**Background**

We supply pool equipment to a large maker of garden pools, who reviews our terms every year. He wants a cordless robot that scrubs and vacuums the floor, the walls and the waterline, because owners dislike cables in the water. His dealers do the servicing, so wear parts must come off with common tools. We expect to need 20,000 robots a year.

**Goals**

- Clean pools of up to 12 x 10 m and 2 m deep on one charge. It runs for two hours and moves at 8 m/min or more.
- Pump at least 14 m3/h and hold back particles of 0.2 mm.
- Hold 3.5 litres of debris, or 2 kg wet. The owner empties it from above without tools, and dirt doesn't run back into the pool.
- Drain by itself as it is lifted out.

**Constraints**

- Mass: 10.5 kg dry at most.
- Size when stored: 550 mm long, 500 mm wide and 250 mm high at most.
- Lifting: the owner pulls it out by hand. Allow for 200 N.
- Sealing: IP68. Dry spaces must bear 0.5 bar from outside.
- Power: 130 W at most. It charges from our present charger for 25.9 V batteries, which gives 2 A through a 5.5 x 2.5 mm plug.
- Safety: a rod of 12 mm must not reach the pump's blades, even while the filter is out for cleaning.
- Environment: chlorinated water, and sunlight at the poolside.
- Maker: a plastics moulder with a small press shop. Its mould tools take four side slides at most, and assembly is by hand at benches.

## Design

**What two hours and a wall ask for**

A pool of 12 x 10 m, 2 m deep, has 120 m2 of floor and 88 m2 of wall, 208 m2 in all. The robot must cover that in two hours, and on the wall only the water can press it on. Its weight in water therefore matters more than its dry mass.

**Brushes that are also the wheels**

Tracks beside a brush are one choice. Two tracks of 50 mm would cut the brushed strip from 268 to 168 mm, and at 9.75 m/min they would cover 197 m2, less than one pass. I let two brush rollers of 92 mm carry the robot instead. They cover 9.75 x 0.268 x 120 = 314 m2.

The brushes are TPE sleeves on ABS tubes, with six lugs to drive each. The axles are 12 mm stainless 316, 310 mm apart.

**A pump in the middle, a basket on each side**

One basket of 4 litres, as long and as high as the room allows, would push the pump about 67 mm off the middle. One axle would then get (155 - 67) / 310 = 28% of the jet's thrust. Two baskets keep the jet central. They hold about 2 litres each behind 180 um mesh, and lift out under two lids.

Water enters underneath, rises through a duct in each basket and leaves upward. A silicone flap on each duct shuts when the pump stops. A sponge gasket under each basket is squeezed from 5 to 3.5 mm.

**Holding on to the wall**

At 16 m3/h through the 65 mm outlet the water leaves at 1.34 m/s and pushes with 4.4 kg/s x 1.34 = 6 N. Foam in the hull, the grip and the near roller tubes displaces about 1.8 litres, which lifts 18 N. I estimate that this leaves the robot 3 N heavy. It then needs a friction of 3 / 6 = 0.5. Without the foam it would weigh about 20 N, and the jet couldn't hold it.

The impeller climbs 48 mm a turn. At 2,800 rpm, over 29 cm2 of swept area, that is 23 m3/h without slip, so 16 is plausible. Eighteen fins round the intake stand at most 11 mm apart and stop a 12 mm rod. The grille's gaps are under 10 mm.

**Steering with one drive motor**

A motor for each side steers well. In line with the battery, though, a second one adds 97 mm to the box and takes the width from 445 to over 540 mm. It also needs another shaft seal.

Instead, the far half of each roller is keyed to its axle and the near half follows through a dog with 300 degrees of play. At a reversal the far side runs 300/360 x 289 = 241 mm alone. The halves' centres are 159 mm apart, so the robot slews by up to 87 degrees, less what the brushes lose by skidding. With equal grip along and across, that leaves 80² / (80² + 155²) = 21%, or 18 degrees.

A sprung TPU shoe holds each near half meanwhile: 31 N x 0.25 x 27 mm = 0.2 N m, or 4.5 N at the tread. The handle's near pivot slides 41 mm each way and the far one 7 mm, so the floating handle can stand about 8 degrees askew and tip the robot off its line on a wall.

**From the motor to the rollers**

The gear motor gives 3 N m at 45 rpm. A belt from 24 to 32 teeth makes that 4 N m at 34 rpm. With 9 N on the floor and a friction of 1, the treads can use 9 x 0.046 = 0.4 N m, and the shoes take another 0.4. Belts, seals and bending fins bring the need to an estimated 2 N m.

The traction belt pulls 3 / 0.0194 = 155 N, and 206 N at the current limit. I estimate that its 11 meshing teeth bear 250 N. T10 belts on both sides join the axles.

If one side belt carried the whole 4 N m, it would pull 140 N. The root of the front axle's 6.2 mm square end then sees 140 N x 20 mm = 2.8 N m of bending and 4 N m of torsion, together about 160 MPa before belt pretension, and about 210 MPa at the current limit. Annealed 316 yields at 205 MPa, so both belts must be tensioned to share the load. In case one breaks, the axles must also be ordered cold-drawn. Each axle runs in two 608 bearings, and a fifth one supports the motor's shaft beside its pulley. Eccentrics move the supports 1 mm in to fit the belts and 1 mm out to tension them.

**One dry box**

Battery, board and both motors share an inverted tub of PP-GF30, closed from below by a stainless cover on a nitrile cord. The seats of all the shaft seals are thus in one moulding, and one core pin forms both the drive seal's bore and the motor's pilot. At 0.5 bar the 3 mm side wall sees 0.5 x 0.05 x 115² / 3² = 37 MPa, before counting its six ribs.

The pump motor takes 90 W and gives 64, so 26 W must leave as heat. A pad squeezed to 7.5 mm passes 1.5 W/K into the cover, a rise of 17 K.

The battery has 21 cells: 25.9 V x 7.8 Ah = 202 Wh. Leads of the switch, charging port and light enter through one potted cup. No cable crosses a moving joint.

**Making 20,000 a year**

At this volume the plastic pieces are injection moulded, with walls of mostly 2.2 to 3 mm and draft. ASA goes where most of the sun falls, ABS underneath and inside, and acetal where pieces slide. The shell needs four slides, for the handle's slots and the buttons' windows. The basket needs four too, which is the limit; the brush's tool still has to be laid out. Bearing seats are moulded undersize and bored. Flaps and sponge gaskets are die cut, the box's cover and motor plates stamped, the hull and roller floats sawn, and the axles turned and milled. Motors, battery, belts, bearings, seals and screws are bought.

**Assembly and service**

1. Fill, close and leak-test the box, and fit the impeller. Screw the drain flaps under the base, with the heads just touching them, and lower the box in.
2. Fit the drive support and screw the box down. Add the drive pulley, the rollers in their supports, the traction belt, the roller pulleys with their clips, and then the side belts. Tension the belts and fit the side covers.
3. Drop the hull floats in, and screw on the shell with its handle and buttons.
4. Fit the outlet, the baskets, and the bridge with its lids.

A dealer reaches a side belt by taking two screws out of a side cover. The traction belt, behind the far one, also needs the rear pulley off. Brushes need the roller out.

**Check against the brief**

- **Pool size on one charge:** to be tested. The path is long enough, but the slew changes sign at each reversal, so coverage depends on walls and skidding. Before release, the lanes have to be worked out for 18 degrees.
- **Two hours:** to be tested. At the expected draw of 90 W the battery lasts 202 / 90 = 2.2 h, but at a steady 130 W only 1.55 h. The average must stay under 101 W.
- **Speed:** met at 24 V, with 9.75 m/min. When the battery is nearly empty at 21 V, about 8.5 m/min leaves only 6% for slip and bent fins, and has to be measured.
- **Flow of 14 m3/h, and climbing to the waterline:** to be tested. A friction of 0.5 on wet tile is the main risk. Each 0.1 litre that emerges at the waterline adds 1 N, which must be counted in.
- **Particles of 0.2 mm:** to be tested. The mesh is fine enough at 180 um, but the gasket and the 2.6 mm air slit in each lid's frame may let some past it. The slit needs mesh too.
- **Debris:** met, about 4 litres, emptied without tools. With 2 kg in one basket, each finger tab sees 10 N x 9 mm / 14 mm3 = 6 MPa; PP yields at about 30. The flaps' hold on dirt is to be tested.
- **Draining:** eight openings of 20 x 14 mm under flaps. Time to be tested.
- **Mass:** to be weighed. I estimate 9.5 kg, 1 kg under the limit.
- **Stored size:** met. It is 223 mm high, about 460 mm long with the handle down, and 445 mm wide, or about 460 with the handle fully askew.
- **Lifting 200 N:** to be proved by a pull test. With all of it on one pivot, the slot's edge sees 6 MPa and the steel sleeve 44 MPa. The grip sees 9 MPa.
- **IP68 and 0.5 bar:** to be tested.
- **130 W:** to be tested. At 25.9 V both motors at their limits draw 4.7 A = 122 W. Fresh off the charger, at 29.4 V, that would be 138 W, so above 27 V the controller lowers the pump's limit from 3.5 to 3.1 A. The motors then draw 127 W at most, which leaves 3 W for the board.
- **Charger:** met by the 5.5 x 2.5 mm port, rated 3 A.
- **12 mm rod:** met, with gaps of at most 11 mm.
- **Chlorine and sunlight:** to be tested by ageing.
- **Common tools for wear parts:** met for belts, brushes, brake shoes and drain flaps, with a screwdriver, a 13 mm spanner and pliers. Two screws hold each drain flap, because staked pegs would have to be cut off, and a worn flap would then cost a new base. The inlet flaps are staked, and are replaced with their basket. How a dealer changes the shaft seals isn't shown yet.
- **Brake shoes:** they rub whenever the near halves turn, about 690 m per charge. That wear stays open until a life test; if it is too fast, the shoe needs a harder grade.

design.py (build123d, millimetres) builds the pieces and their assembly, and ends with product, the parts list, where each made piece names the folder of its shop programs. Its other words: bodies: what moves as one, the first standing still; joins: how the copies of a body hold; joints: a tree, each at 0 in the pose drawn; after: joints that move first; holds_by: the pair that keeps a setting, or hand, or load; stops: copies that meet at the end of a range; couples: gears, screws, belts and cables; rolls: how it runs on the floor; springs: their two ends; cables: drawn only; order: each copy with the way it comes from, and how far; show: about six seconds of the product at work; comes_out: pulls right out; slack: loose by nature, but captive; along: threaded on before the wire is fixed; in_place: wound, tied or threaded where it sits; limbs: a latch, tab or flap that bends as part of its piece; carries: the load of its use; yearly: how many are made in a year; spec: the ratings, loads, sizes and flows of such a product; turn: leaves its place by turning; aside: pushed off its place meanwhile; drives: what moves each axis. Part 1 of 4:

FILE: design.py
"""Cordless pool-cleaning robot: two brush rollers on toothed belts, a propeller pump, two filter baskets and a floating handle."""

import functools
import math

from build123d import *


WALL = 2.6  # large mouldings
THIN = 2.2  # small mouldings, lips and bosses
RIB = 1.6
DRAFT = 1.0
LEAST_DRAFT = 0.6  # bores, ribs and deep walls
LEAD = 0.5  # lead-in chamfers
PIN_LAND = 7  # the tip of a core pin is straight for so long
PILOT = {2.9: 2.3, 3.5: 2.8, 4.2: 3.3}  # cored holes for tapping screws

# Rollers
AXLE_X, AXLE_Z = 155, 46
AXLE_D, AXLE_FLAT, AXLE_FLAT_FROM = 12, 5, 133
JOURNAL_D, JOURNAL_FLAT, AXLE_END, BORE_LAND = 8, 3.1, 194, 5  # four flats make a square drive
BEARING_D, BEARING_W, BEARING_Y = 22, 7, 153  # 608 bearing
SEAT_D, SEAT_STOCK = BEARING_D - 0.04, 0.6  # each seat is moulded undersize and bored
CLIP_Y, CLIP_GROOVE, CLIP_D, CLIP_T = 190.7, 5, 11, 0.7  # DIN 6799 E-clip
BRUSH_R, BRUSH_WALL, BRUSH_ROWS, BRUSH_FINS, BRUSH_PINS = 46, 3, 24, 5, 14
BRUSH_STRETCH = 0.6  # its bore is so much under the radius of the tube
RING_D, RING_BORE, RING_W = 82, 55, 24
RING_PLAY, DRUM_PLAY = 0.6, 1  # the ring and the drum's rim stand clear of the halves, so that only the hubs bear the brake's thrust
TUBE_D, TUBE_FROM, TUBE_END = 57, RING_W / 2 + RING_PLAY, 146.5  # its diameter at the middle of the roller
PLUG_D, PLUG_T, PLUG_DEEP, PLUG_END, FLOOD_R = 64, 2.8, 12, BEARING_Y - 0.2, 17
LUGS, LUG_W, LUG_L = 6, 4, 6  # lugs of the plug that drive tube and brush
SUPPORT_Y, SUPPORT_R, SUPPORT_H, SUPPORT_TAIL = 151, 30, 11.4, 108
SUPPORT_SCREW_X, SUPPORT_SCREW_UP, SEAT_Y, SEAT_T, RAIL_T = 80, 9, 156, 4.4, 3
SUPPORT_RIBS, SUPPORT_RIB_APART, SUPPORT_RIB_L = 11, 15, 7  # round its nose
TENSION, CAM_X, CAM_D, CAM_HEX, CAM_TOP = 1, 61.5, 17.4, 13, 167  # an eccentric moves each support so far, in to fit the belts and out to tension them

# Steering: the far half of each roller is keyed to the axle, the near half is driven through a delay clutch.
# At each reversal the braked near halves stand for 300 deg of the axles, 240 mm of the far side's travel, and the robot slews to a new lane
DOG_IN, DOG_OUT, DOG_H, DOG_ANGLE, STOP_ANGLE, DRUM_HUB = 22, 25.5, 8, 30, 30, 4.8
LOST_MOTION = 360 - DOG_ANGLE - STOP_ANGLE
SHOE_X, SHOE_D, SHOE_L, SHOE_FLOOR = 27, 9, 8, 2
BRAKE_SPRING_D, BRAKE_WIRE, BRAKE_COILS, BRAKE_SPRING_FREE = 6, 0.9, 6, 13  # 31 N on a polyurethane shoe, 0.2 N m on each near half
BRAKE_SPRING_L = BEARING_Y + BEARING_W - TUBE_END - PLUG_T - SHOE_FLOOR
ROLLER_FLOAT_D, ROLLER_FLOAT_BORE, ROLLER_FLOAT_L = 51, 14, 119  # in the near tubes, against the weight of the battery on that side

# Belts: pitch, land under the pitch line, back over it, tooth depth, half tooth at its tip and root
T10 = (10, 1.0, 1.0, 2.5, 1.74, 2.65)
XL = (5.08, 0.254, 0.776, 1.27, 0.693, 1.285)
T10_TEETH, T10_W, T10_Y, T10_PULLEY = 80, 12, 183.2, 18
XL_TEETH, XL_W, XL_Y, XL_PULLEY, XL_PINION = 81, 12, 169.25, 32, 24  # its 11 teeth in mesh bear 250 N; the drive pulls 155 N, and 206 N at its limit
XL_CENTRES = 134.46  # 162XL belt on 32 and 24 teeth
PULLEY_Y, PULLEY_FLANGE_Y, PULLEY_FLANGE_T, PULLEY_END, PULLEY_PLAY = 163, 175.5, 1.5, 189.4, 0.15
DRIVE_Z = 54
DRIVE_X = math.sqrt(XL_CENTRES**2 - (DRIVE_Z - AXLE_Z) ** 2) - AXLE_X
XL_R1, XL_R2 = (n * XL[0] / (2 * math.pi) for n in (XL_PULLEY, XL_PINION))
XL_RISE, XL_SLANT = math.asin((DRIVE_Z - AXLE_Z) / XL_CENTRES), math.asin((XL_R1 - XL_R2) / XL_CENTRES)
XL_PHASE = XL_R1 * (XL_RISE - XL_SLANT)  # a tooth lies in the top groove of the roller's pulley
DRIVE_TURN = math.pi / 2 + XL_RISE - XL_SLANT - (XL_PHASE - XL_CENTRES * math.cos(XL_SLANT)) % XL[0] / XL_R2
PINION_FLANGE, PINION_CLIP_Y, DRIVE_END = 44, 180, 183

# Side covers
COVER_Y, COVER_R, COVER_H, COVER_EDGE = 189.8, 29, 9.7, 8
GROOVE_L, GROOVE_W, GROOVE_R, GROOVE_DEEP = 328, 21, 10, 1.8
POST_X, POST_UP, POST_Y = 93, 8.5, 184

# Shell: height, half length, half width and corner radius of its plan; the scoop in each side as (y, z), and the radius along which it is swept
SHELL_PLAN = [(81, 181.5, 194, 40), (128, 180, 190.5, 41), (175, 175, 184.5, 42), (225, 166, 177, 43)]
END_BOW, SIDE_BOW = 3000, 2300
SCOOP, SCOOP_BOW = [(198, 103), (188.5, 117), (182.5, 139), (177.6, 177), (174.5, 228)], 900
CROWN_X, CROWN_Y = 560, 5000  # radii of the top
RIM_TOP, RIM_EDGE = 216.2, 4
ARCH_Y, ARCH_TOP, ARCH_R = 152, 128, 22
SLOT_Z, SLOT_W, NEAR_SLOT, FAR_SLOT = 176.7, 13.4, 41, 7.3  # each pivot slides so far each way
SIDE_SCREW_Y, SIDE_SCREW_Z = 169, 204
DECK_HIGH, DECK_LOW, DECK_KNEE, DECK_FOOT = 193, 186.5, 46, 128
OPENING_X, OPENING_Y = 119, 146.5  # each basket's opening starts at the knee of the deck
DECK_SCREW_X, DECK_SCREW_Y, DECK_SCREW_Z, DECK_SEAT = 92, 155.6, 186.1, 4.1

# Lids, hinges and catches
LID_TOP, LID_X, LID_Y, LID_CORNER, LID_EDGE, LID_GAP = 222.7, 163.5, 165.5, 28, 4.5, 0.7
LID_INNER, LID_OPEN = 17, 90
LID_BOW, VENT_W = 3200, 2.6
HINGE_X, HINGE_Y, HINGE_Z, HINGE_R, HINGE_PIN = 14.5, 142, 208.5, 4, 3
CHEEK_GAP, CHEEK_T, KNUCKLE_X = 12.4, 3, 8.6
LID_COIL_R, LID_WIRE, LID_COILS, LID_PITCH, LID_LEG, LID_LEG_DROP, LID_FREE = 2.4, 1, 10, 1.05, 10, 15, 110
BUTTON_W, BUTTON_LOW, BUTTON_HIGH, BUTTON_R, BUTTON_BACK = 37, 147, 183.4, 12, 166
HOOK_BACK, HOOK_FRONT, HOOK_TIP, HOOK_Z, HOOK_PLAY = 137.5, 141, 147, 190, 0.25
BUTTON_FACE = [(178.9, BUTTON_LOW), (174.2, BUTTON_HIGH)]  # as (x, z)
BUTTON_TRAVEL = 6.5
STEM_W, STEM_LOW, SPRING_Z, SPRING_SEAT = 16, 170.5, 176, 130
BUTTON_SPRING_D, BUTTON_WIRE, BUTTON_COILS, BUTTON_SPRING_L, BUTTON_SPRING_FREE = 9.6, 0.8, 14, 41, 53

# Bridge and outlet
BRIDGE_X, BRIDGE_TOP = 40.5, 202
BRIDGE_SCREWS = (-130, 116)
OUTLET_D, OUTLET_LOW, OUTLET_VANES, OUTLET_SCREW_Y = 65, 160, 16, 44
CAP_TAB, CAP_TAB_Z = 13, 2.2
SWITCH_Y, SWITCH_Z, PORT_Y, LIGHT_Y = -105, 199, -84, -68
WHEEL_X, WHEEL_D, WHEEL_T, WHEEL_HUB = -12.8, 23, 3, 5.5
CARRIER_TOP, CARRIER_X, CARRIER_Y, CARRIER_WEB, CARRIER_FOOT = 199, 16.5, (-119.5, -61), -9.5, -27  # holds the controls under the bridge
CARRIER_SCREWS, CARRIER_FOOT_T = [(-22.5, -106), (-22.5, -74)], 3.6
HEAD_H = BRIDGE_TOP + 2 - CARRIER_TOP  # the head of each control stands through the bridge

# Base: the outer line of each end wall as (x, z)
BASE_LOW, BASE_Y = 12, 149
BASE_END = [(104, BASE_LOW), (105, 52), (111, 72), (125, 89), (126.2, 195)]
WING_X, WING_Y, WING_LOW, WING_TOP = 170, 147.2, 93.5, 136  # the side walls run on into the arches
INLET_X, INLET_Y, INLET_TOP = 69, 81, 40
INLET_SEAL, INLET_SEAL_T, INLET_SEAT = (67.5, 101.8, 83), 5, INLET_TOP - 3.5  # the gasket: its edges in x and half its length; the basket squeezes it by 30%
INLET_THROAT = (73.5, 95.8, 77)
DRAIN_X, DRAIN_Y, DRAIN_SCREW_X, DRAIN_SCREW_APART = 85, 122, 68, 20
DRAIN_SCREWS = [(s * DRAIN_SCREW_X, t * DRAIN_Y + u * DRAIN_SCREW_APART / 2) for s in (-1, 1) for t in (-1, 1) for u in (-1, 1)]
FLAP_T, PEG_D, PEG_L, PEG_HEAD_D, PEG_HEAD_H, SPRUE_HOLE = 1.5, 3, 6, 5.6, 1.2, 6
GATE_HALF, GATE_LOW, GATE_SCREW_X, GATE_SCREWS = 14.5, 19, 21, (84, 130)  # the screws stand over the run of the belt
# Four floats of rigid foam lie in pockets of the base. With those of grip and rollers they leave it 3 N heavy in water, against 6 N of jet
HULL_FLOAT_X, HULL_FLOAT_T, HULL_FLOAT_LOW, HULL_FLOAT_Y = 126.4, 32, 112, (23, 139)

# Baskets: height, inner x, outer x and half length of the body
BASKET = [(INLET_TOP, 51, 88, 138), (104, 48.8, 113, 143), (200, 46.5, 118.5, 146)]
BASKET_WALL, BASKET_BAR, BASKET_RIM, MESH_T = 2, 8, 3.6, 0.3
LIFT_X, LIFT_Y, LIFT_RISE = (58, 84), 159, 6  # each end of the rim turns up for a finger
CHIMNEY_X, CHIMNEY_TOP, CHIMNEY_LEDGE, CHIMNEY_PEGS = 101.3, 98, 79, (-55, 0, 55)

# Handle
NEAR_PIVOT, FAR_PIVOT, PIVOT_Y, HANDLE_TILT, HANDLE_SWING = -16, -7, 176, 10.5, 179.4
HANDLE_SKEW, SKEW_BACK, SKEW_FORWARD = (math.degrees(math.asin((FAR_PIVOT - x) / (2 * PIVOT_Y))) for x in (NEAR_PIVOT, -NEAR_SLOT, NEAR_SLOT))
ARM_Y, ARM_L, ARM_R, ARM_H, ARM_BOW, ARM_CREST, ARM_RIDGE = 190, 187, 22.5, 32.5, 1100, 98, 1.8
ARM_SCREWS = [(x, y) for x in (28, 103) for y in (-12, 12)]
COLLAR_H, ARM_SCREW_SEAT = 6, 16
SLIDER_D, SLIDER_FLANGE, SLIDER_PLAY, SLIDER_SUNK = 12.8, 22, 0.15, 1.2
SPACER_D, SPACER_L, SLIDER_L, HEAD_WASHER_D, HEAD_WASHER_T = 8, 40, 13.7, 15, 1  # the pivot bolt clamps steel only
SPACER_FROM = SLIDER_SUNK - COLLAR_H - SLIDER_L - 2 * SLIDER_PLAY
SPACER_TO = SPACER_FROM + SPACER_L
SPACER_WAIST = (SLIDER_SUNK - COLLAR_H + SPACER_TO) / 2  # the two pins of its bore meet here
GRIP_HALF, GRIP_DEEP, GRIP_ARCH, GRIP_INNER_ARCH, GRIP_NUT_APART = ARM_Y - COLLAR_H, 27, 17, 38, 18
FLOAT_HALF, BAR_HALF, BAR_DEEP = 29, 18, 31  # half thickness of the float boxes and of the bar; depth of the bar
FLOAT_FROM, BAR_TO = 118, 58
GRIP_SCREWS, GRIP_SEAT, GRIP_PILOTS = [(-172, -7), (0, 33), (172, -7)], 3.7, (26, 15.4, 26)
FOAM_FROM, FOAM_TO, FOAM_PLAY, FLOOD_D = 11, 162, 0.4, 3  # a float fills each half of the grip

# Sealed motor box
BOX_X, BOX_Y, BOX_R, BOX_WALL, BOX_LOW, BOX_TOP = 41, 132.5, 9, 3, 22.5, 141  # the inside at the flange
FLANGE_W, FLANGE_T, BOX_SCREW_OUT, BOX_COVER_HOLE = 13.6, 4.4, 9.25, 3.8
BOX_SCREWS = [(s * (BOX_X + BOX_SCREW_OUT), y) for s in (-1, 1) for y in (-120, -72, -24, 24, 72, 120)] + [(x, s * y) for s in (-1, 1) for x, y in ((-40, 140), (0, BOX_Y + BOX_SCREW_OUT), (40, 140))]
EAR_X, EAR_Y = 62, 97
CORD, CORD_OUT, CORD_DEEP, CORD_WIDE = 3, 3.6, 2.3, 3.9
SEAL_D, SEAL_W, DRIVE_SEAL_Y, PUMP_SEAL_Z = 22, 7, 135.3, 138  # rotary shaft seal 8 x 22 x 7; the fast pump shaft has two
SEAL_BORE, DRIVE_NOSE, PUMP_NOSE = SEAL_D - 0.15, DRIVE_SEAL_Y + SEAL_W + 4, PUMP_SEAL_Z + 2 * SEAL_W + 0.7
SHEET, PLATE_Z = 2, 126
GEAR_D, GEAR_L, GEAR_CAN, GEAR_PCD, GEAR_Y, GEAR_SPIGOT, GEAR_SPIGOT_L = 36, 39.5, 57, 28, 127, 20, 8
BRACKET_FROM, BRACKET_TO, BRACKET_FOOT, BRACKET_BEND, BRACKET_HOLE = -36, 32, 98, 2, 4.5
BRACKET_SCREWS = [(4, 108), (24, 108)]
PUMP_D, PUMP_L, PUMP_PCD, PUMP_SPIGOT, PUMP_PLATE = 57, 94, 40, 22, (75, 50)
PUMP_SCREWS = [(s * 31.5, t * 16) for s in (-1, 1) for t in (-1, 1)]
PUMP_FLAT, PUMP_END = 3, 173
HEAT_PAD_D, HEAT_PAD_T = 54, 9
GUARD_FINS, GUARD_IN, GUARD_OUT = 18, 28.5, 36.5  # keep fingers out of the intake
IMPELLER_LOW, IMPELLER_TOP, BLADES, BLADE_SWEEP, BLADE_PITCH = 157, 176, 3, 90, 48
PACK_Y, PACK_LOW, PACK_H, CELL_D, PACK_WRAP, PACK_ROWS = -80.5, 58, 74, 18.6, 0.3, (3, 4, 3, 4, 3, 4)
PACK_TOP, TRAY_TOP = PACK_LOW + PACK_H, PACK_LOW - 2
BOARD_W, BOARD_L, BOARD_T, BOARD_Z, BOARD_HOLES = 64, 92, 1.6, 47, (56, 84)  # its parts hang down, toward the mouth of the tub
POT_X, POT_Y, POT_D, POT_BORE, POT_EAR, POT_FLOOR, POT_SEAT, POT_TOP = 21, -90, 21.9, 17, 20, BOX_TOP - 1, BOX_TOP + 2.8, BOX_TOP + 11
POT_SCREWS = [(POT_X, POT_Y + s * POT_EAR) for s in (-1, 1)]
LEAD_D, POT_LEADS = 4.5, {"light": (2.2, 4), "port": (-4.4, 0), "switch": (2.2, -4)}
O_RING_D, O_RING_CORD, VALVE_Y = 22, 2, 70
# Sockets, on the board: place, pins and pitch (JST VH 3.96, XH 2.5). No two are alike
SOCKETS = {"battery": (0, 33, 4, 3.96), "switch": (0, -27, 3, 3.96), "pump": (17, 34, 2, 3.96), "port": (0, -3, 2, 2.5), "drive": (-17, 35, 3, 2.5), "light": (0, 19, 4, 2.5)}
SOCKET_H, LEAD_BEND = 9, 7.5

NEAR = Plane.XZ  # x along, y up, z toward the near side
FRONT = Plane.YZ  # x across, y up, z forward
CUT = Mode.SUBTRACT
BOTH = [Location(), Rot(0, 0, 180)]  # the front and the rear copy, or the near and the far one


def lean(height, degrees=DRAFT):
    return abs(height) * math.tan(math.radians(degrees))


def drafted(outline, z0, z1, degrees=DRAFT):
    """An outline, true at z0, drawn out to z1 and narrowing on the way."""
    plane = Plane.XY.offset(z0)
    with BuildPart() as block:
        extrude(plane * outline, abs(z1 - z0), dir=(0, 0, z1 - z0))
        if degrees:
            draft(block.faces().sort_by(Axis.Z)[1:-1], plane, degrees if z1 > z0 else -degrees)
    return block.part


def pad(x0, x1, y0, y1, z0, z1, r=0, draft=DRAFT, on=Plane.XY):
    """A block that has these sides at z0 and narrows toward z1."""
    with BuildSketch() as outline, Locations(((x0 + x1) / 2, (y0 + y1) / 2)):
        if r:
            RectangleRounded(abs(x1 - x0), abs(y1 - y0), r)
        else:
            Rectangle(abs(x1 - x0), abs(y1 - y0))
    return on.location * drafted(outline.sketch, z0, z1, draft)


def boss(x, y, z0, z1, d, draft=DRAFT, on=Plane.XY, mouth=0, long=0):
    """A drafted round boss or core pin, d across at z0, that narrows toward z1. mouth: a lead-in at z0; long: drawn out along x."""
    way = math.copysign(1, z1 - z0)
    steps = [(z0, d + 2 * mouth), (z0 + way * mouth, d)] if mouth else [(z0, d)]
    steps.append((z1, d - 2 * lean(z1 - z0, draft)))
    with BuildPart() as pin:
        if long:
            for z, across in steps:
                with BuildSketch(Plane.XY.offset(z)):
                    SlotCenterToCenter(long, across)
            loft(ruled=True)
        else:
            with BuildSketch(Plane.XZ):
                Polygon((0, z0), *[(across / 2, z) for z, across in steps], (0, z1), align=None)
            revolve(axis=Axis.Z)
    return on.location * Pos(x, y) * pin.part


def slab(points, half, on=NEAR):
    """An outline drawn out to both sides of a plane."""
    with BuildPart() as prism:
        with BuildSketch(on):
            Polygon(*points, align=None)
        extrude(amount=half, both=True)
    return prism.part


def turned(points):
    """An outline of (radius, z) turned about z."""
    with BuildPart() as round_part:
        with BuildSketch(Plane.XZ):
            Polygon(*points, align=None)
        revolve(axis=Axis.Z)
    return round_part.part


def bowed(a, b, corner, z, end_bow=END_BOW, side_bow=SIDE_BOW):
    """A plan of half length a and half width b at height z, with bowed sides and round corners."""
    with BuildSketch(Plane.XY.offset(z)) as plan:
        x, y = a - b * b / (2 * end_bow), b - a * a / (2 * side_bow)
        with BuildLine():
            ThreePointArc((x, -y), (a, 0), (x, y))
            ThreePointArc((x, y), (0, b), (-x, y))
            ThreePointArc((-x, y), (-a, 0), (-x, -y))
            ThreePointArc((-x, -y), (0, -b), (x, -y))
        make_face()
        fillet(plan.vertices(), corner)
    return plan.sketch


def crown(top):
    """All that lies under the doubly curved top of the robot."""
    reach, swing = 220, 3
    edge = top - CROWN_X + math.sqrt(CROWN_X**2 - reach**2)
    axis = Axis((0, 0, top - CROWN_Y), (1, 0, 0))
    with BuildSketch(NEAR) as section:
        with BuildLine():
            ThreePointArc((-reach, edge), (0, top), (reach, edge))
            Polyline((reach, edge), (reach, 0), (-reach, 0), (-reach, edge))
        make_face()
    with BuildPart() as dome:
        revolve(section.sketch.rotate(axis, -swing), axis, 2 * swing)
    return dome.part


def deck_z(x):
    """Height of the deck's upper face."""
    return DECK_HIGH - (DECK_HIGH - DECK_LOW) * min(max((abs(x) - DECK_KNEE) / (DECK_FOOT - DECK_KNEE), 0), 1)


def over_deck(rise=0):
    """All that lies more than rise over the deck."""
    line = [(x, deck_z(x) + rise) for x in (-240, -DECK_FOOT, -DECK_KNEE, DECK_KNEE, DECK_FOOT, 240)]
    return slab([*line, (240, 260), (-240, 260)], 240)


def lid_plan(out, draft):
    """The plan of both lids, grown by out at the deck's lowest level and drafted from there upward."""
    out += math.copysign(lean(10, draft), draft)
    return drafted(bowed(LID_X + out, LID_Y + out, LID_CORNER + out, 0, LID_BOW + out, LID_BOW + out), DECK_LOW - 10, LID_TOP + 5, draft)


def edges_on(part, test):
    """The edges whose ends and middle all pass a test."""
    return [e for e in part.edges() if all(test(e @ t) for t in (0, 0.5, 1))]


@functools.cache
def shell_skin(inset=0):
    """The shell as one solid; with an inset, the room inside it."""
    axis = Axis((0, 0, SCOOP[0][1] + SCOOP_BOW), (0, 1, 0))
    with BuildSketch(FRONT) as scoop:
        with BuildLine():
            outer = Spline(*SCOOP, mode=Mode.PRIVATE)
            line = [tuple(outer @ (k / 6) + (outer % (k / 6)).rotate(Axis.Z, 90) * inset)[:2] for k in range(7)]
            Spline(*line)
            Polyline(line[-1], (220, line[-1][1]), (220, line[0][1]), line[0])
        make_face()
        mirror(about=Plane.YZ)
    with BuildPart() as skin:
        rows = [(z - (k == 0) * bool(inset), *sizes) for k, (z, *sizes) in enumerate(SHELL_PLAN)]
        loft([bowed(a - inset, b - inset, corner - inset, z) for z, a, b, corner in rows])
        revolve(scoop.sketch.rotate(axis, -15), axis, 30, mode=CUT)  # the scoop in each side
        creases = [e for e in skin.edges(Select.LAST) if 100 < e.center().Z < SHELL_PLAN[-1][0] - 1 and sum(f.geom_type == GeomType.REVOLUTION for f in skin.faces() if e in f.edges()) == 1]
        fillet(creases, 4 - inset)
        add(crown(RIM_TOP - inset), mode=Mode.INTERSECT)
        fillet(skin.faces().filter_by(GeomType.TORUS)[0].edges(), RIM_EDGE - inset)
    return skin.part


def button_outline(out=0):
    with BuildSketch() as outline, Locations((0, (BUTTON_LOW + BUTTON_HIGH) / 2)):
        RectangleRounded(BUTTON_W + 2 * out, BUTTON_HIGH - BUTTON_LOW + 2 * out, BUTTON_R + out)
    return outline.sketch


def arch_opening():
    """The arches over the brushes."""
    low = SHELL_PLAN[0][0]
    with BuildPart() as arch:
        with BuildSketch(FRONT) as outline:
            Polygon((-190, low - 5), (190, low - 5), (190, low - 0.5), (ARCH_Y + 0.4, low - 0.5), (ARCH_Y - 1.6, ARCH_TOP), (1.6 - ARCH_Y, ARCH_TOP), (-ARCH_Y - 0.4, low - 0.5), (-190, low - 0.5), align=None)
            fillet(outline.vertices().group_by(Axis.Y)[-1], ARCH_R)
            fillet([v for v in outline.vertices() if abs(v.X) < 160 and v.Y < low], 8)
        extrude(amount=220, both=True)
    return arch.part


def side_openings(side):
    """The slot for the handle and the sunk hole for the side screw, in the near (-1) or the far side."""
    slot = boss(0, SLOT_Z, -side * 185, -side * 172, SLOT_W + 0.3, on=NEAR, long=2 * (FAR_SLOT if side > 0 else NEAR_SLOT))
    return [slot, boss(0, SIDE_SCREW_Z, -side * 182, -side * SIDE_SCREW_Y, 8.4, on=NEAR), boss(0, SIDE_SCREW_Z, -side * 172, side * (1 - LID_Y), 4, on=NEAR)]


def button_window():
    return FRONT.location * drafted(button_outline(0.3), BUTTON_BACK + 2, 183, -LEAST_DRAFT)


def at_both_ends(shapes):
    return [turn * shape for turn in BOTH for shape in shapes]


def make_shell():
    under = DECK_LOW - WALL
    pilots = (*BRIDGE_SCREWS, -OUTLET_SCREW_Y, OUTLET_SCREW_Y)
    with BuildPart() as room:
        add(shell_skin(WALL))
        add(lid_plan(LID_GAP + THIN, -DRAFT) & over_deck(-WALL), mode=CUT)  # deck and the wall round it
        screw_seat = pad(-6.6, 6.6, -185, -LID_Y, 225, SIDE_SCREW_Z - 6)
        arch_ribs = [pad(163.5, 190, s * (ARCH_Y - 1.2), s * (ARCH_Y + 2.6), under + 6, SHELL_PLAN[0][0] - 2, draft=LEAST_DRAFT) for s in (-1, 1)]
        add(at_both_ends([screw_seat, *arch_ribs]), mode=CUT)
    with BuildPart() as shell:
        add(shell_skin())
        add(room.part, mode=CUT)
        add([lid_plan(LID_GAP, -DRAFT) & over_deck(), arch_opening()], mode=CUT)  # the well that the lids shut into
        spring_seat = pad(SPRING_SEAT - THIN, SPRING_SEAT, -STEM_W / 2 - 2.4, STEM_W / 2 + 2.4, under + 1, STEM_LOW + 0.3)
        guides = [pad(SPRING_SEAT - 1, 158, s * (STEM_W / 2 + 0.2), s * (STEM_W / 2 + 2.4), under + 1, STEM_LOW + 0.3) for s in (-1, 1)]  # of the button
        seats = [boss(s * DECK_SCREW_X, DECK_SCREW_Y, DECK_SCREW_Z + 2.5, z, 10, 10) for s in (-1, 1) for z in (DECK_SCREW_Z, DECK_SCREW_Z + DECK_SEAT)]
        add(at_both_ends([spring_seat, *guides, *seats]) + [boss(0, y, DECK_HIGH - 1, DECK_HIGH - 9, 6.4) for y in pilots])
        basket_opening = pad(DECK_KNEE, OPENING_X, -OPENING_Y, OPENING_Y, DECK_LOW - 4, DECK_HIGH + 1, 6, -DRAFT)
        hook_slot = pad(HOOK_BACK - BUTTON_TRAVEL, HOOK_FRONT, -STEM_W / 2 - 0.2, STEM_W / 2 + 0.2, under - 0.5, DECK_LOW + 1, draft=0)
        holes = [boss(s * DECK_SCREW_X, DECK_SCREW_Y, DECK_SCREW_Z + 5, DECK_SCREW_Z - 1, 4.8) for s in (-1, 1)]
        carrier_way = pad(-CARRIER_X - 1.2, CARRIER_X + 1.2, CARRIER_Y[0] - 1.2, CARRIER_Y[1] + 1.2, DECK_HIGH + 1, DECK_HIGH - 4, 2)
        middle = [boss(0, 0, DECK_HIGH + 1, DECK_HIGH - 4, OUTLET_D + 7.6), carrier_way, *[boss(0, y, DECK_HIGH, DECK_HIGH - 9.5, PILOT[2.9], LEAST_DRAFT, mouth=0.4) for y in pilots]]
        add(at_both_ends([basket_opening, hook_slot, *holes, button_window()]) + side_openings(-1) + side_openings(1) + middle, mode=CUT)
    return shell.part


def lid_recesses(out):
    """What is left open of a lid along the bridge, grown by out."""
    low, high = BRIDGE_TOP - 8, LID_TOP + 3
    with BuildPart() as gap:
        add(pad(-30, LID_INNER + out, -190, 190, low, high, draft=-DRAFT))
        add(boss(0, 0, low, high, OUTLET_D + 5 + 2 * out, -2))
        for s in (-1, 1):
            add(pad(0, 23.5 + out, s * (LID_Y - 4.5 - out), s * 190, low, high, draft=-DRAFT))  # corner
            add(pad(0, HINGE_X + 5.2 + out, s * (HINGE_Y - CHEEK_GAP / 2 - CHEEK_T - 0.1 - out), s * (HINGE_Y + CHEEK_GAP / 2 + CHEEK_T + 0.1 + out), low, high, draft=-DRAFT))  # hinge
            add(pad(0, 27.5 + out, s * (102 - out), s * (109.5 + out), HINGE_Z + 1 - out, high, draft=-DRAFT))  # room for the controls as the lid opens
            add(pad(0, 24 + out, s * (82.5 - out), s * 104, LID_TOP - 5.5 - out, high, draft=-DRAFT))
    return gap.part


LID_FOOT = [(0, BRIDGE_TOP + 0.5), (BRIDGE_X + 1.5, BRIDGE_TOP + 0.5), (DECK_FOOT + 12, DECK_LOW + 0.6), (200, DECK_LOW + 0.6)]  # the lower edge of a lid as (x, z)
LUG_Y = CHEEK_GAP / 2 + CHEEK_T + 0.4  # from the middle of a hinge to each lug of the lid


def air_vent(x0, x1, y):
    """A slit up to the crown of a lid, through which the air leaves as the robot is lowered."""
    return pad(x0, x1, y - VENT_W / 2, y + VENT_W / 2, DECK_LOW, LID_TOP, draft=LEAST_DRAFT) & crown(LID_TOP - WALL)


def over_frame():
    """The plan of the frame under a lid, which reaches further down than its skirt."""
    return pad(BRIDGE_X + 1.6, OPENING_X + 4, -OPENING_Y - 4, OPENING_Y + 4, 160, LID_TOP, draft=0)


def lid_notches():
    """Room for the collar of the outlet, and for each spring, whose leg bears on the edge beside a vent."""
    springs = [pad(0, 30, y - CHEEK_GAP / 2 - 1, y + CHEEK_GAP / 2 + 1, 190, HINGE_Z + LID_COIL_R + LID_WIRE / 2) for y in (-HINGE_Y, HINGE_Y)]
    return [pad(0, 40, -OUTLET_D / 2 - 3, OUTLET_D / 2 + 3, 190, BRIDGE_TOP + 4), *springs, *[air_vent(HINGE_X + 4, 28, y) for y in (-HINGE_Y, HINGE_Y)]]


def hinge_bore(side):
    return boss(HINGE_X, HINGE_Z, -side * (HINGE_Y - 14), -side * (LID_Y + 2), HINGE_PIN, 0, on=NEAR)


def hook_window():
    """The window for the hook, and the notch before it in the lid's front edge."""
    return [pad(-8.5, 8.5, HOOK_Z - HOOK_PLAY, HOOK_Z + 3.2, HOOK_FRONT, 155, draft=-DRAFT, on=FRONT), pad(-18, 18, 180, HOOK_Z + 3.5, 152, 170, draft=-DRAFT, on=FRONT)]


def make_lid():
    bodies = []
    for inset in (0, WALL):
        with BuildPart() as body:
            add(lid_plan(-inset, DRAFT))
            add(crown(LID_TOP - inset), mode=Mode.INTERSECT)
            fillet(body.faces().filter_by(GeomType.TORUS)[0].edges(), LID_EDGE - inset)
            split(bisect_by=Plane.YZ)
            add(lid_recesses(inset and THIN), mode=CUT)
        bodies.append(body.part)
    rim_x = (DECK_KNEE - 2, OPENING_X + 2)
    with BuildPart() as inside:
        add(pad(rim_x[0] - 1.2, rim_x[1] + 1.2, -OPENING_Y - 3.2, OPENING_Y + 3.2, LID_TOP, DECK_LOW, 6, LEAST_DRAFT))
        add(pad(rim_x[0] + 1.2, rim_x[1] - 1.2, -OPENING_Y - 0.8, OPENING_Y + 0.8, LID_TOP, DECK_LOW, 3.6, -LEAST_DRAFT), mode=CUT)
        add(over_basket(BASKET_WALL + 0.3), mode=Mode.INTERSECT)  # a frame that shuts the basket and presses it onto its gasket
        add(air_vent(rim_x[0] - 3, rim_x[0] + 3, 0), mode=CUT)
        add(pad(HOOK_TIP - 2.3, HOOK_TIP + 0.7, -13, 13, LID_TOP - 15, DECK_LOW + 0.6))  # the tab that the hook catches
    with BuildPart() as lid:
        add(bodies[0])
        top = [e for e in lid.faces().filter_by(GeomType.TORUS).sort_by(SortBy.AREA)[-1].edges() if (e @ 0.5).X < 40 and abs((e @ 0.5).Y) < LID_Y - 5]
        fillet(top, 1.2)
        add(bodies[1] - inside.part, mode=CUT)
        add(slab([*LID_FOOT, (200, 170), (0, 170)], 190) - over_frame(), mode=CUT)
        add(lid_notches(), mode=CUT)
        lugs = slab([(HINGE_X - HINGE_R, HINGE_Z - HINGE_R), (LID_INNER + 1.8, HINGE_Z - HINGE_R), (LID_INNER + 1.8, HINGE_Z + 7), (HINGE_X - HINGE_R + 0.3, HINGE_Z + 2.5)], 190)
        add([lugs & pad(0, HINGE_X + 10, y + t * LUG_Y, y + t * (LUG_Y + CHEEK_T + 0.3), HINGE_Z - HINGE_R, HINGE_Z + 8) for y in (-HINGE_Y, HINGE_Y) for t in (-1, 1)])
        add([hinge_bore(-1), hinge_bore(1), *hook_window()], mode=CUT)
    return lid.part


def over_basket(rise):
    """All that lies more than rise over the sloping seat of the front basket."""
    slope = (DECK_HIGH - DECK_LOW) / (DECK_FOOT - DECK_KNEE)
    return slab([*[(x, DECK_HIGH + rise - slope * (x - DECK_KNEE)) for x in (20, 150)], (150, 260), (20, 260)], 190)


def make_side_cover():
    length = 2 * AXLE_X
    floor = POST_Y - COVER_Y
    with BuildPart() as cover:
        add(boss(0, 0, 0, COVER_H, 2 * COVER_R, 2, long=length))
        fillet(cover.faces().sort_by(Axis.Z)[-1].edges(), COVER_EDGE)
        with BuildPart(mode=CUT) as room:
            add(boss(0, 0, -1, COVER_H - WALL, 2 * (COVER_R - WALL), 2, long=length))
            fillet(room.faces().sort_by(Axis.Z)[-1].edges(), COVER_EDGE - WALL)
            add(pad(-GROOVE_L / 2 - 1, GROOVE_L / 2 + 1, -GROOVE_W / 2 - 1, GROOVE_W / 2 + 1, COVER_H - WALL, COVER_H - WALL - GROOVE_DEEP, GROOVE_R + 1, 55), mode=CUT)
        for x in (-POST_X, POST_X):
            add(boss(x, POST_UP, COVER_H - 2, floor, 12.8, long=2 * TENSION))
            add(boss(x, -POST_UP, COVER_H - 2, floor - 4, 11.4, LEAST_DRAFT, long=2 * TENSION))  # a socket locates the cover on the lower post
        add(pad(-GROOVE_L / 2, GROOVE_L / 2, -GROOVE_W / 2, GROOVE_W / 2, COVER_H, COVER_H - GROOVE_DEEP, GROOVE_R, 55), mode=CUT)  # the long groove
        for x in (-POST_X, POST_X):
            add(boss(x, POST_UP, COVER_H + 1, floor + THIN, 8.8, long=2 * TENSION), mode=CUT)
            add(boss(x, POST_UP, floor + 3, floor - 1, 4.7, long=2 * TENSION), mode=CUT)
            add(boss(x, -POST_UP, floor - 4, COVER_H - WALL - GROOVE_DEEP - 0.2, 8.3, LEAST_DRAFT, mouth=LEAD, long=2 * TENSION), mode=CUT)
    return cover.part


def button_face(back=0):
    """All that lies in front of the button's face, moved back."""
    (x0, z0), (x1, z1) = BUTTON_FACE
    slope = (x1 - x0) / (z1 - z0)
    return slab([(x0 - 5 * slope - back, z0 - 5), (190, z0 - 5), (190, z1 + 20), (x1 + 20 * slope - back, z1 + 20)], 30)


def button_stem():
    return pad(-STEM_W / 2 - 0.15, STEM_W / 2 + 0.15, STEM_LOW - 0.1, HOOK_Z + 12, 174, HOOK_BACK, draft=LEAST_DRAFT, on=FRONT)


def make_button():
    top, seat = BUTTON_HIGH + lean(BUTTON_BACK - HOOK_FRONT, LEAST_DRAFT), SPRING_SEAT + BUTTON_SPRING_L
    with BuildPart() as button:
        add(FRONT.location * drafted(button_outline(), BUTTON_BACK, 182, LEAST_DRAFT))
        add(button_face(), mode=CUT)
        fillet(button.faces().sort_by(Axis.X)[-1].edges(), 1)
        add(FRONT.location * drafted(button_outline(-THIN), BUTTON_BACK, 182, DRAFT) - button_face(THIN), mode=CUT)
        hook = [(HOOK_FRONT, top), (HOOK_FRONT, HOOK_Z - 0.08), (HOOK_TIP, HOOK_Z), (HOOK_TIP, HOOK_Z + 0.6), (HOOK_FRONT + 2, HOOK_Z + 4), (HOOK_BACK, HOOK_Z + 4.1)]
        add(slab([(HOOK_BACK, 160), (174, 160), (174, BUTTON_HIGH - 2), (BUTTON_BACK, BUTTON_HIGH - 1), (BUTTON_BACK, BUTTON_HIGH), *hook], 10) & button_stem())  # stem and hook
        add(pad(-5.8, 5.8, STEM_LOW - 3, SPRING_Z + 5.5, HOOK_BACK, seat, draft=LEAST_DRAFT, on=FRONT), mode=CUT)  # room for the spring
        for z in (167.5, 172.5, 177.5):  # ridges for the finger
            x = BUTTON_FACE[0][0] + (BUTTON_FACE[1][0] - BUTTON_FACE[0][0]) * (z - BUTTON_LOW) / (BUTTON_HIGH - BUTTON_LOW)
            add(boss(0, z, x - 0.4, x + 0.7, 2.2, 20, on=FRONT, long=10))
    return button.part


def make_bridge():
    half, under = LID_Y + 0.1, BRIDGE_TOP - WALL
    lug_end = LID_Y + LID_GAP + lean(SIDE_SCREW_Z - DECK_LOW) - 0.08
    with BuildPart() as bridge:
        add(pad(-BRIDGE_X, BRIDGE_X, -half, half, DECK_HIGH, BRIDGE_TOP, 4))
        fillet(bridge.faces().sort_by(Axis.Z)[-1].edges(), 2)
        with BuildPart(mode=CUT):
            add(pad(THIN - BRIDGE_X, BRIDGE_X - THIN, THIN - half, half - THIN, DECK_HIGH, under, 2))
            add([boss(0, y, under, DECK_HIGH, 10.4) for y in BRIDGE_SCREWS], mode=CUT)
            add([pad(-50, 50, y - RIB / 2, y + RIB / 2, under, DECK_HIGH) for y in (-HINGE_Y, -55, 55, 95, HINGE_Y)], mode=CUT)
        add(boss(0, 0, BRIDGE_TOP - 1, BRIDGE_TOP + 2, OUTLET_D + 6, 10))  # collar of the outlet
        with BuildPart(mode=Mode.PRIVATE) as cheek:
            add(pad(-HINGE_R - 0.15, HINGE_R + 0.15, -CHEEK_T / 2 - 0.1, CHEEK_T / 2 + 0.1, BRIDGE_TOP - 1, HINGE_Z + HINGE_R))
            fillet(cheek.edges().filter_by(Axis.Y).group_by(Axis.Z)[-1], HINGE_R - 0.3)
        with BuildPart(mode=Mode.PRIVATE) as knuckle:  # joins the cheeks of a hinge, and hides its spring
            add(pad(KNUCKLE_X, HINGE_X - LID_COIL_R - LID_WIRE + 0.2, -CHEEK_GAP / 2 - CHEEK_T, CHEEK_GAP / 2 + CHEEK_T, BRIDGE_TOP - 1, HINGE_Z + HINGE_R - 1))
            fillet(knuckle.edges().filter_by(Axis.Y).group_by(Axis.Z)[-1].sort_by(Axis.X)[0], 2)
        with BuildPart(mode=Mode.PRIVATE) as lug:
            add(pad(-3.6, 3.6, 147, lug_end + 0.1, BRIDGE_TOP - 1, SIDE_SCREW_Z + 3.5, draft=LEAST_DRAFT))  # takes the side screw
            fillet(lug.edges().filter_by(Axis.Y).group_by(Axis.Z)[-1], 3)
            add(pad(-7.5, 7.5, 157, 159.4, BRIDGE_TOP - 1, HINGE_Z + LID_INNER - HINGE_X + 0.2))  # the open lids lean on this rib
        with PolarLocations(0, 2):
            add([Pos(s * HINGE_X, HINGE_Y + t * (CHEEK_GAP + CHEEK_T) / 2) * cheek.part for s in (-1, 1) for t in (-1, 1)] + [Pos(0, HINGE_Y) * turn * knuckle.part for turn in BOTH] + [lug.part])
            add([boss(s * HINGE_X, HINGE_Z, HINGE_Y - 12, HINGE_Y + 12, HINGE_PIN + 0.25, 0, on=NEAR) for s in (-1, 1)], mode=CUT)
            add(boss(0, SIDE_SCREW_Z, lug_end + 0.1, lug_end - 14.5, PILOT[3.5] + 0.1, LEAST_DRAFT, on=NEAR, mouth=0.4), mode=CUT)
        add(boss(0, 0, BRIDGE_TOP + 3, under - 1, OUTLET_D + 1.6, 2), mode=CUT)
        add([boss(0, y, BRIDGE_TOP + 1, DECK_HIGH + THIN, 6.2) for y in BRIDGE_SCREWS] + [boss(0, y, BRIDGE_TOP, DECK_HIGH - 1, 3.5) for y in BRIDGE_SCREWS], mode=CUT)
        add([pad(-7.6, 10.1, SWITCH_Y - 11.1, SWITCH_Y + 11.1, BRIDGE_TOP, under - 1, 1.5, 0), wheel_slot(0.8, BRIDGE_TOP)], mode=CUT)  # the heads of the controls stand through these
        add([boss(0, PORT_Y, BRIDGE_TOP, under - 1, 15, 0), boss(0, LIGHT_Y, BRIDGE_TOP, under - 1, 8.7, 0, long=23.5)], mode=CUT)
    return bridge.part


def wheel_slot(gap, top):
    return pad(WHEEL_X - gap, -7, SWITCH_Y - WHEEL_D / 2 - gap - 0.2, SWITCH_Y + WHEEL_D / 2 + gap + 0.2, top, top - WALL - 0.5, draft=0)


def carrier_room():
    """What is left open under the carrier's plate: between its webs, and in front of them for the leads."""
    (y0, y1), under = CARRIER_Y, CARRIER_TOP - WALL
    return [pad(THIN - CARRIER_X, 0, y0 + THIN, y1 - THIN, under, BOX_TOP, draft=-DRAFT), pad(CARRIER_WEB, 80, y0 - 40, y1 + 40, under, BOX_TOP, draft=-DRAFT)]


def make_control_carrier():
    """Stands on the motor box, so that switch, port and light stay with it and with their leads."""
    (y0, y1), under = CARRIER_Y, CARRIER_TOP - WALL - 0.5
    with BuildPart() as carrier:
        add(pad(-CARRIER_X, CARRIER_X, y0, y1, CARRIER_TOP, BOX_TOP, 2, -DRAFT))
        add(pad(CARRIER_FOOT, -CARRIER_X, y0 + 2, y1 - 2, BOX_TOP, BOX_TOP + CARRIER_FOOT_T, 1))
        add(carrier_room(), mode=CUT)
        add([pad(-7.2, 8.2, SWITCH_Y - 9.2, SWITCH_Y + 9.2, CARRIER_TOP, under, draft=0), wheel_slot(0.3, CARRIER_TOP)], mode=CUT)  # switch; the edge of the slot keeps its wheel on
        add(boss(0, PORT_Y, CARRIER_TOP, under, 12.2, 0), mode=CUT)  # M12 charging socket
        add(boss(0, LIGHT_Y, CARRIER_TOP, under, 5.6, 0, long=21.5), mode=CUT)  # status light
        add([boss(x, y, BOX_TOP + CARRIER_FOOT_T, BOX_TOP - 1, 3.4) for x, y in CARRIER_SCREWS], mode=CUT)
    return carrier.part


GRILLE_LOW, GRILLE_TOP = DECK_HIGH, BRIDGE_TOP - WALL - 0.1


def make_outlet():
    """The duct round the impeller, with the vaned grille in its mouth."""
    r, lug = OUTLET_D / 2, DECK_HIGH + THIN
    with BuildSketch() as vane:
        with BuildLine():
            ThreePointArc((9, -0.85), (22, -0.85), (r + 1 - 2.9, 13.6))
            Line((r + 1 - 2.9, 13.6), (r + 1 - 3.75, 15.4))
            ThreePointArc((r + 1 - 3.75, 15.4), (21.4, 0.75), (9, 0.85))
            Line((9, 0.85), (9, -0.85))
        make_face()
    with BuildPart() as outlet:
        add(turned([(r + 1.6, OUTLET_LOW), (r + 2.9, OUTLET_LOW), (r + 3.3, DECK_HIGH), (r + 5, DECK_HIGH), (r + 4.9, lug), (r + 3, lug), (r + 2.9, GRILLE_TOP), (r + 0.12, GRILLE_TOP), (r, GRILLE_LOW), (r + 0.35, OUTLET_LOW + 2)]))
        add(turned([(26.2, GRILLE_LOW), (27.8, GRILLE_LOW), (27.7, GRILLE_TOP - 1), (26.3, GRILLE_TOP - 1)]))  # ring
        with PolarLocations(0, OUTLET_VANES):
            add(drafted(vane.sketch, GRILLE_LOW, GRILLE_TOP - 0.5))
        add(boss(0, 0, GRILLE_LOW, GRILLE_TOP, 20.4))
        add(boss(0, 0, GRILLE_LOW, GRILLE_TOP - THIN, 16.4), mode=CUT)
        add(boss(0, 0, GRILLE_TOP + 1, GRILLE_LOW, 3.4), mode=CUT)  # air vent
        with PolarLocations(0, 2):
            add(pad(-5, 5, r + 2.5, OUTLET_SCREW_Y + 5, DECK_HIGH, lug, 2))
            add(boss(0, OUTLET_SCREW_Y, lug + 1, DECK_HIGH - 1, 3.4), mode=CUT)
    return outlet.part


def make_switch_wheel():
    with BuildPart() as wheel:
        with BuildSketch():
            Circle(WHEEL_D / 2)
            with PolarLocations(WHEEL_D / 2 + 0.6, 18):
                Circle(1.2, mode=CUT)
        extrude(amount=WHEEL_T)
        add(boss(0, 0, WHEEL_T, WHEEL_HUB, 8))
        with BuildSketch():  # for a 4 mm shaft with a flat
            Circle(2.08)
            with Locations((3.56, 0)):
                Rectangle(4, 4, mode=CUT)
        extrude(amount=WHEEL_HUB, mode=CUT)
    return wheel.part


def make_port_cap():
    with BuildPart() as cap:
        add(pad(-8.5, 8.5, -8.2, 8.2, 0.1, 5, 4, 3))
        fillet(cap.faces().sort_by(Axis.Z)[-1].edges(), 1)
        add(pad(7, CAP_TAB, -3.5, 3.5, CAP_TAB_Z, 4, 2))  # tab for a finger nail
        add(boss(0, 0, 0, 2, 13.6, 0), mode=CUT)
        add(boss(0, 0, 2.5, -2, 6.6, 1))  # plugs the mouth of the socket
        add(boss(0, 0, -2, 2, 3.4), mode=CUT)
    return cap.part


LID_LEG_LOW = (HINGE_Z - BRIDGE_TOP - LID_WIRE / 2 - LID_COIL_R * math.cos(math.radians(LID_LEG_DROP))) / math.sin(math.radians(LID_LEG_DROP))

LID_WOUND = 360 * LID_COILS + 180 - LID_LEG_DROP
LID_COIL_L = LID_WOUND / 360 * LID_PITCH
LID_SPRING_ROOT = Vector(0, -LID_COIL_R, -LID_COIL_L / 2).rotate(Axis.Z, -LID_LEG_DROP)
LID_SPRING_TIPS = [LID_SPRING_ROOT + Vector(LID_LEG_LOW, 0).rotate(Axis.Z, -LID_LEG_DROP), Vector(LID_LEG, LID_COIL_R, LID_COIL_L / 2)]


def make_lid_spring():
    r = LID_WIRE / 2
    with BuildPart() as spring:
        add(turned([(LID_COIL_R + s * (r + 0.02), t * (LID_COIL_L / 2 + r + 0.02)) for s, t in ((-1, -1), (1, -1), (1, 1), (-1, 1))]))
        for root, tip in zip((LID_SPRING_ROOT, Vector(0, LID_COIL_R, LID_COIL_L / 2)), LID_SPRING_TIPS):
            with BuildSketch(Plane(root, z_dir=tip - root)):
                Circle(r)
            extrude(amount=(tip - root).length)
    return spring.part


def make_button_spring():
    r = BUTTON_SPRING_D / 2
    return turned([(r - BUTTON_WIRE, 0), (r, 0), (r, BUTTON_SPRING_L), (r - BUTTON_WIRE, BUTTON_SPRING_L)])


def under_bow(crest, ridge=0, half=30):
    """All that lies under a face bowed along an arm, with a ridge down its middle."""
    axis = Axis((ARM_CREST, 0, crest - ARM_BOW), (0, 1, 0))
    edge = crest - ridge * half / ARM_R
    with BuildSketch(Plane.YZ.offset(ARM_CREST)) as section:
        Polygon((-half, -2 * half), (half, -2 * half), (half, edge), *[(0, crest)] * bool(ridge), (-half, edge), align=None)
    with BuildPart() as bow:
        revolve(section.sketch.rotate(axis, -10), axis, 20)
    return bow.part


ARM_SAG = ARM_CREST**2 / (2 * ARM_BOW)


def arm_plan(inset, draft=DRAFT):
    return boss(ARM_L / 2, 0, ARM_H + 1, -4, 2 * (ARM_R - inset), draft, long=ARM_L)


def make_arm():
    bodies = []
    for inset in (0, WALL):
        with BuildPart() as body:
            add(arm_plan(inset))
            add(under_bow(ARM_SAG + inset), mode=CUT)
            fillet(edges_on(body, lambda p: p.Z < ARM_H / 2), 4 - inset)
        bodies.append(body.part)
    with BuildPart() as arm:
        add(bodies[0])
        add(under_bow(ARM_H - 0.4, ARM_RIDGE), mode=Mode.INTERSECT)
        add(boss(0, 0, 2, -COLLAR_H, 19.5))  # collar at the pivot
        add(boss(ARM_L, 0, 3, -COLLAR_H, 35))  # collar at the grip
        add(bodies[1], mode=CUT)
        add(boss(0, 0, 6, WALL - COLLAR_H + SLIDER_SUNK, 15.8), mode=CUT)
        add(boss(ARM_L, 0, 7, WALL - COLLAR_H, 30), mode=CUT)
        add(boss(0, 0, -3, SPACER_TO, SPACER_D + 2 * THIN + 0.4, LEAST_DRAFT))  # bears on the spacer
        add(boss(ARM_L, 0, -COLLAR_H + 1, -COLLAR_H - 2.5, 4))  # pilot for the grip
        for x, y in ARM_SCREWS:
            add(boss(x, y, ARM_SAG + 0.1 - (x - ARM_CREST) ** 2 / (2 * ARM_BOW) + 1, ARM_SCREW_SEAT, 10))
        for x, y in ARM_SCREWS:
            add(boss(x, y, -2, ARM_SCREW_SEAT - 2, 6.4), mode=CUT)
            add(boss(x, y, ARM_SCREW_SEAT - 3, ARM_SCREW_SEAT + 1, 3.3), mode=CUT)
        for s, mouth in ((-1, SLIDER_SUNK - COLLAR_H), (1, SPACER_TO)):  # the spacer's bore
            land = SPACER_WAIST + s * PIN_LAND
            add([boss(0, 0, SPACER_WAIST, land, SPACER_D + 0.1, 0), boss(0, 0, mouth, land, SPACER_D + 0.1 + 2 * lean(mouth - land), mouth=0.3)], mode=CUT)
        add(boss(0, 0, -COLLAR_H, SLIDER_SUNK - COLLAR_H, SLIDER_D + 0.3, mouth=0.3), mode=CUT)  # the end of the slider runs in here
        for s in (-1, 1):
            add(boss(ARM_L + s * GRIP_NUT_APART / 2, 0, 0, -COLLAR_H - 1, 4.6), mode=CUT)
    return arm.part


def make_arm_cover():
    with BuildPart() as cover:
        add(boss(ARM_L / 2, 0, ARM_SCREW_SEAT, ARM_H + 1, 2 * (ARM_R - WALL - 0.25), long=ARM_L))
        add(under_bow(ARM_H, ARM_RIDGE), mode=Mode.INTERSECT)
        with BuildPart(mode=CUT):
            add(under_bow(ARM_H - WALL, ARM_RIDGE))
            add(boss(0, 0, ARM_H, SPACER_TO, HEAD_WASHER_D + 3.6), mode=CUT)
            for x, y in ARM_SCREWS:
                add(boss(x, y, ARM_H, ARM_SCREW_SEAT, 6.4), mode=CUT)
        with BuildSketch(Plane.XY.offset(SPACER_TO)):  # pocket for the head of an M5 bolt
            RegularPolygon(4.05, 6, major_radius=False)
        extrude(amount=ARM_H - SPACER_TO, taper=-2, mode=CUT)
        add(boss(0, 0, SPACER_TO, SPACER_TO + HEAD_WASHER_T + 0.2, HEAD_WASHER_D + 0.4), mode=CUT)  # keeps the washer in
        add(boss(ARM_L + ARM_R - 7, 0, ARM_H, 10, 3.6), mode=CUT)  # lets the water out
        for x, y in ARM_SCREWS:
            add(boss(x, y, ARM_SCREW_SEAT, ARM_H - WALL - 0.6 - (x - ARM_CREST) ** 2 / (2 * ARM_BOW), PILOT[2.9], LEAST_DRAFT, mouth=0.4), mode=CUT)
    return cover.part


def make_slider():
    """Turns on a spacer. Its flange is a flat cone, so that the handle can stand askew."""
    r, bore, top = SLIDER_D / 2, SPACER_D / 2 + 0.12, SLIDER_L
    return turned([(bore, 0), (SLIDER_FLANGE / 2, 0), (SLIDER_FLANGE / 2, 1.85), (r + 0.1, 2.75), (r - 0.02, top - 0.4), (r - 0.4, top), (bore + lean(top, LEAST_DRAFT), top)])


def grip_section(x, inset):
    """Half the section of the grip at x: a float box at each end, a slim bar between them."""
    t = min(max((abs(x) - BAR_TO) / (FLOAT_FROM - BAR_TO), 0), 1)
    t = t * t * (3 - 2 * t)
    arch = GRIP_ARCH * (1 - (x / GRIP_HALF) ** 2)
    outer = GRIP_DEEP + arch - inset
    inner = t * (arch * GRIP_INNER_ARCH / GRIP_ARCH - GRIP_DEEP) + (1 - t) * (GRIP_DEEP + arch - BAR_DEEP) + inset * (1 + t * (1 - t))
    high, bevel = BAR_HALF + t * (FLOAT_HALF - BAR_HALF) - inset, 9 + 3 * t - 0.6 * inset
    foot, slant = -bool(inset), lean(high, 2)
    with BuildSketch(Plane.YZ.offset(x)) as section:
        Polygon((inner, foot), (outer, foot), (outer - slant, high - bevel), (outer - slant - bevel, high), (inner + slant + bevel, high), (inner + slant, high - bevel), align=None)
        fillet([v for v in section.vertices() if v.Y > 1], 7 - inset)
    return section.sketch


@functools.cache
def grip_body(inset):
    half = GRIP_HALF + 2
    with BuildPart() as body:
        loft([grip_section(half * (k / 14 - 1), inset) for k in range(29)])
        end = GRIP_HALF - inset * 1.15
        add(slab([(-end, -3), (end, -3), (end - 0.05, 0), (end - 0.6, 30), (0.6 - end, 30), (0.05 - end, 0)], 80) if inset else slab([(-end, -3), (end, -3), (end, 0), (end - 0.35, 30), (0.35 - end, 30), (-end, 0)], 80), mode=Mode.INTERSECT)
    return body.part


def grip_notches():
    """Each end wall lets two screws and the arm's pilot through. The grip floods beside its end screws, and the air leaves at its crest."""
    notches = ((-GRIP_NUT_APART / 2, 4.5, 8.5), (0, 4.2, 4), (GRIP_NUT_APART / 2, 4.5, 8.5))
    floods = ((FOAM_TO + 5, -GRIP_DEEP, -16), (FOAM_FROM - 4, GRIP_DEEP + GRIP_ARCH + 2, GRIP_DEEP + GRIP_ARCH - 4))
    ends = [boss(y, 0, s * (GRIP_HALF + 1), s * (GRIP_HALF - deep), d, 0, on=FRONT) for s in (-1, 1) for y, d, deep in notches]
    return ends + [boss(s * x, 0, -y0, -y1, FLOOD_D, 0, on=NEAR) for s in (-1, 1) for x, y0, y1 in floods]


def grip_half(upper):
    """One half of the grip. The upper takes the heads of the screws, the lower their threads."""
    nut_x, high = GRIP_HALF - 3, FLOAT_HALF
    with BuildPart() as inside:
        for s in (-1, 1):
            add([pad(s * x, s * (x + way * 1.9), -40, 60, high, 4, draft=LEAST_DRAFT) for x, way in ((FOAM_FROM, -1), (FOAM_TO, 1))])  # ribs at both ends of the float
            for y in (-GRIP_NUT_APART / 2, GRIP_NUT_APART / 2):  # pockets for M4 nuts
                add(pad(s * (nut_x - 5.6), s * (nut_x + 1), y - 5.6, y + 5.6, high, 0.2, draft=LEAST_DRAFT) - pad(s * (nut_x - 3.6), s * (nut_x + 2), y - 3.65, y + 3.65, 0, high - 2, draft=LEAST_DRAFT))
        for x, y in GRIP_SCREWS:
            add(boss(x, y, high, 0, 11.6 if upper else 7.8))
            if x and not upper:  # tied to the wall of the nut's pocket
                add(pad(x, math.copysign(nut_x - 4.6, x), y - 3.3, y + 3.3, high, 0.2, draft=LEAST_DRAFT))
    with BuildPart() as half:
        add(grip_body(0))
        add(grip_body(WALL) - inside.part, mode=CUT)
        if upper:
            holes = [hole for x, y in GRIP_SCREWS for hole in (boss(x, y, high + 1, GRIP_SEAT, 7.8), boss(x, y, -1, 5, 3.9), boss(x, y, 0, 1.5, 6.9, mouth=0.3))]
        else:
            add([boss(x, y, 0.5, -1.5, 6.7) for x, y in GRIP_SCREWS])  # spigots
            holes = [boss(x, y, -1.5, deep, PILOT[3.5] + 0.1, LEAST_DRAFT, mouth=0.4) for (x, y), deep in zip(GRIP_SCREWS, GRIP_PILOTS)]
        add(holes + grip_notches(), mode=CUT)
    return half.part


def make_upper_grip():
    return grip_half(True)


def make_lower_grip():
    return grip_half(False)


def make_float():
    """Rigid closed-cell foam."""
    with BuildPart() as foam:
        add(grip_body(WALL + FOAM_PLAY))
        add(pad(FOAM_FROM, FOAM_TO, -60, 60, 0, FLOAT_HALF, draft=2), mode=Mode.INTERSECT)
        mirror(about=Plane.XY)
    return foam.part


def sector(r0, r1, middle, angle, z0, z1, draft=LEAST_DRAFT):
    """A piece of a ring, angle wide at z0, that narrows toward z1."""
    with BuildSketch() as outline:
        Circle(r1)
        Circle(r0, mode=CUT)
        Polygon((0, 0), *[tuple(Vector(2 * r1, 0).rotate(Axis.Z, middle + s * angle / 2))[:2] for s in (-1, 1)], align=None, mode=Mode.INTERSECT)
    return drafted(outline.sketch, z0, z1, draft)


def tube_r(z):
    return TUBE_D / 2 + lean(z, LEAST_DRAFT)


def lug(gap=0):
    """One driving lug of a plug; with a gap, the notch for it."""
    return pad(tube_r(TUBE_END) - WALL - 1.5, PLUG_D / 2 + 0.2 + 3 * bool(gap), -LUG_W / 2 - gap, LUG_W / 2 + gap, TUBE_END + 0.5, TUBE_END - LUG_L - gap, draft=2)


def flatted(d, flat, z0, z1, sides=(1,)):
    """The core pin for a bore with a flat toward +x, or toward both sides: d across at z1, wider toward its mouth at z0."""
    more = lean(z1 - z0, LEAST_DRAFT)
    with BuildPart() as pin:
        add(boss(0, 0, z0, z1, d + 2 * more, LEAST_DRAFT, mouth=LEAD))
        edge = [(flat + more + LEAD, z0), (flat + more, z0 + math.copysign(LEAD, z1 - z0)), (flat, z1), (d, z1), (d, z0)]
        add([slab([(s * x, z) for x, z in edge], d) for s in sides], mode=CUT)
    return pin.part


def keyed_bore(d, flat, z0, z1):
    """A bore with two flats. Its two pins meet midway, and each is straight for a short land."""
    waist = (z0 + z1) / 2
    with BuildPart() as pins:
        add(boss(0, 0, waist - BORE_LAND, waist + BORE_LAND, d, 0) & pad(-flat, flat, -d, d, z0, z1, draft=0))
        add([flatted(d, flat, mouth, waist + s * BORE_LAND, (-1, 1)) for s, mouth in ((-1, z0), (1, z1))])
    return pins.part


def square_bore(z0, z1):
    """The bore of a pulley for the square end of its shaft, with a lead-in at z0. Its two pins meet midway, and are straight but for their roots."""
    flat, d, waist = JOURNAL_FLAT + 0.05, JOURNAL_D + 0.1, (z0 + z1) / 2
    lead = d / 2 + LEAD - flat + 0.1
    with BuildPart() as pins:
        for land, mouth, draft in ((waist - PIN_LAND, waist + PIN_LAND, 0), (waist - PIN_LAND, z0, -DRAFT), (waist + PIN_LAND, z1, -DRAFT)):
            add(boss(0, 0, land, mouth, d, draft) & pad(-flat, flat, -flat, flat, land, mouth, draft=draft))
        add(turned([(0, z0), (d / 2 + LEAD, z0), (flat - 0.1, z0 + lead), (0, z0 + lead)]))
    return pins.part
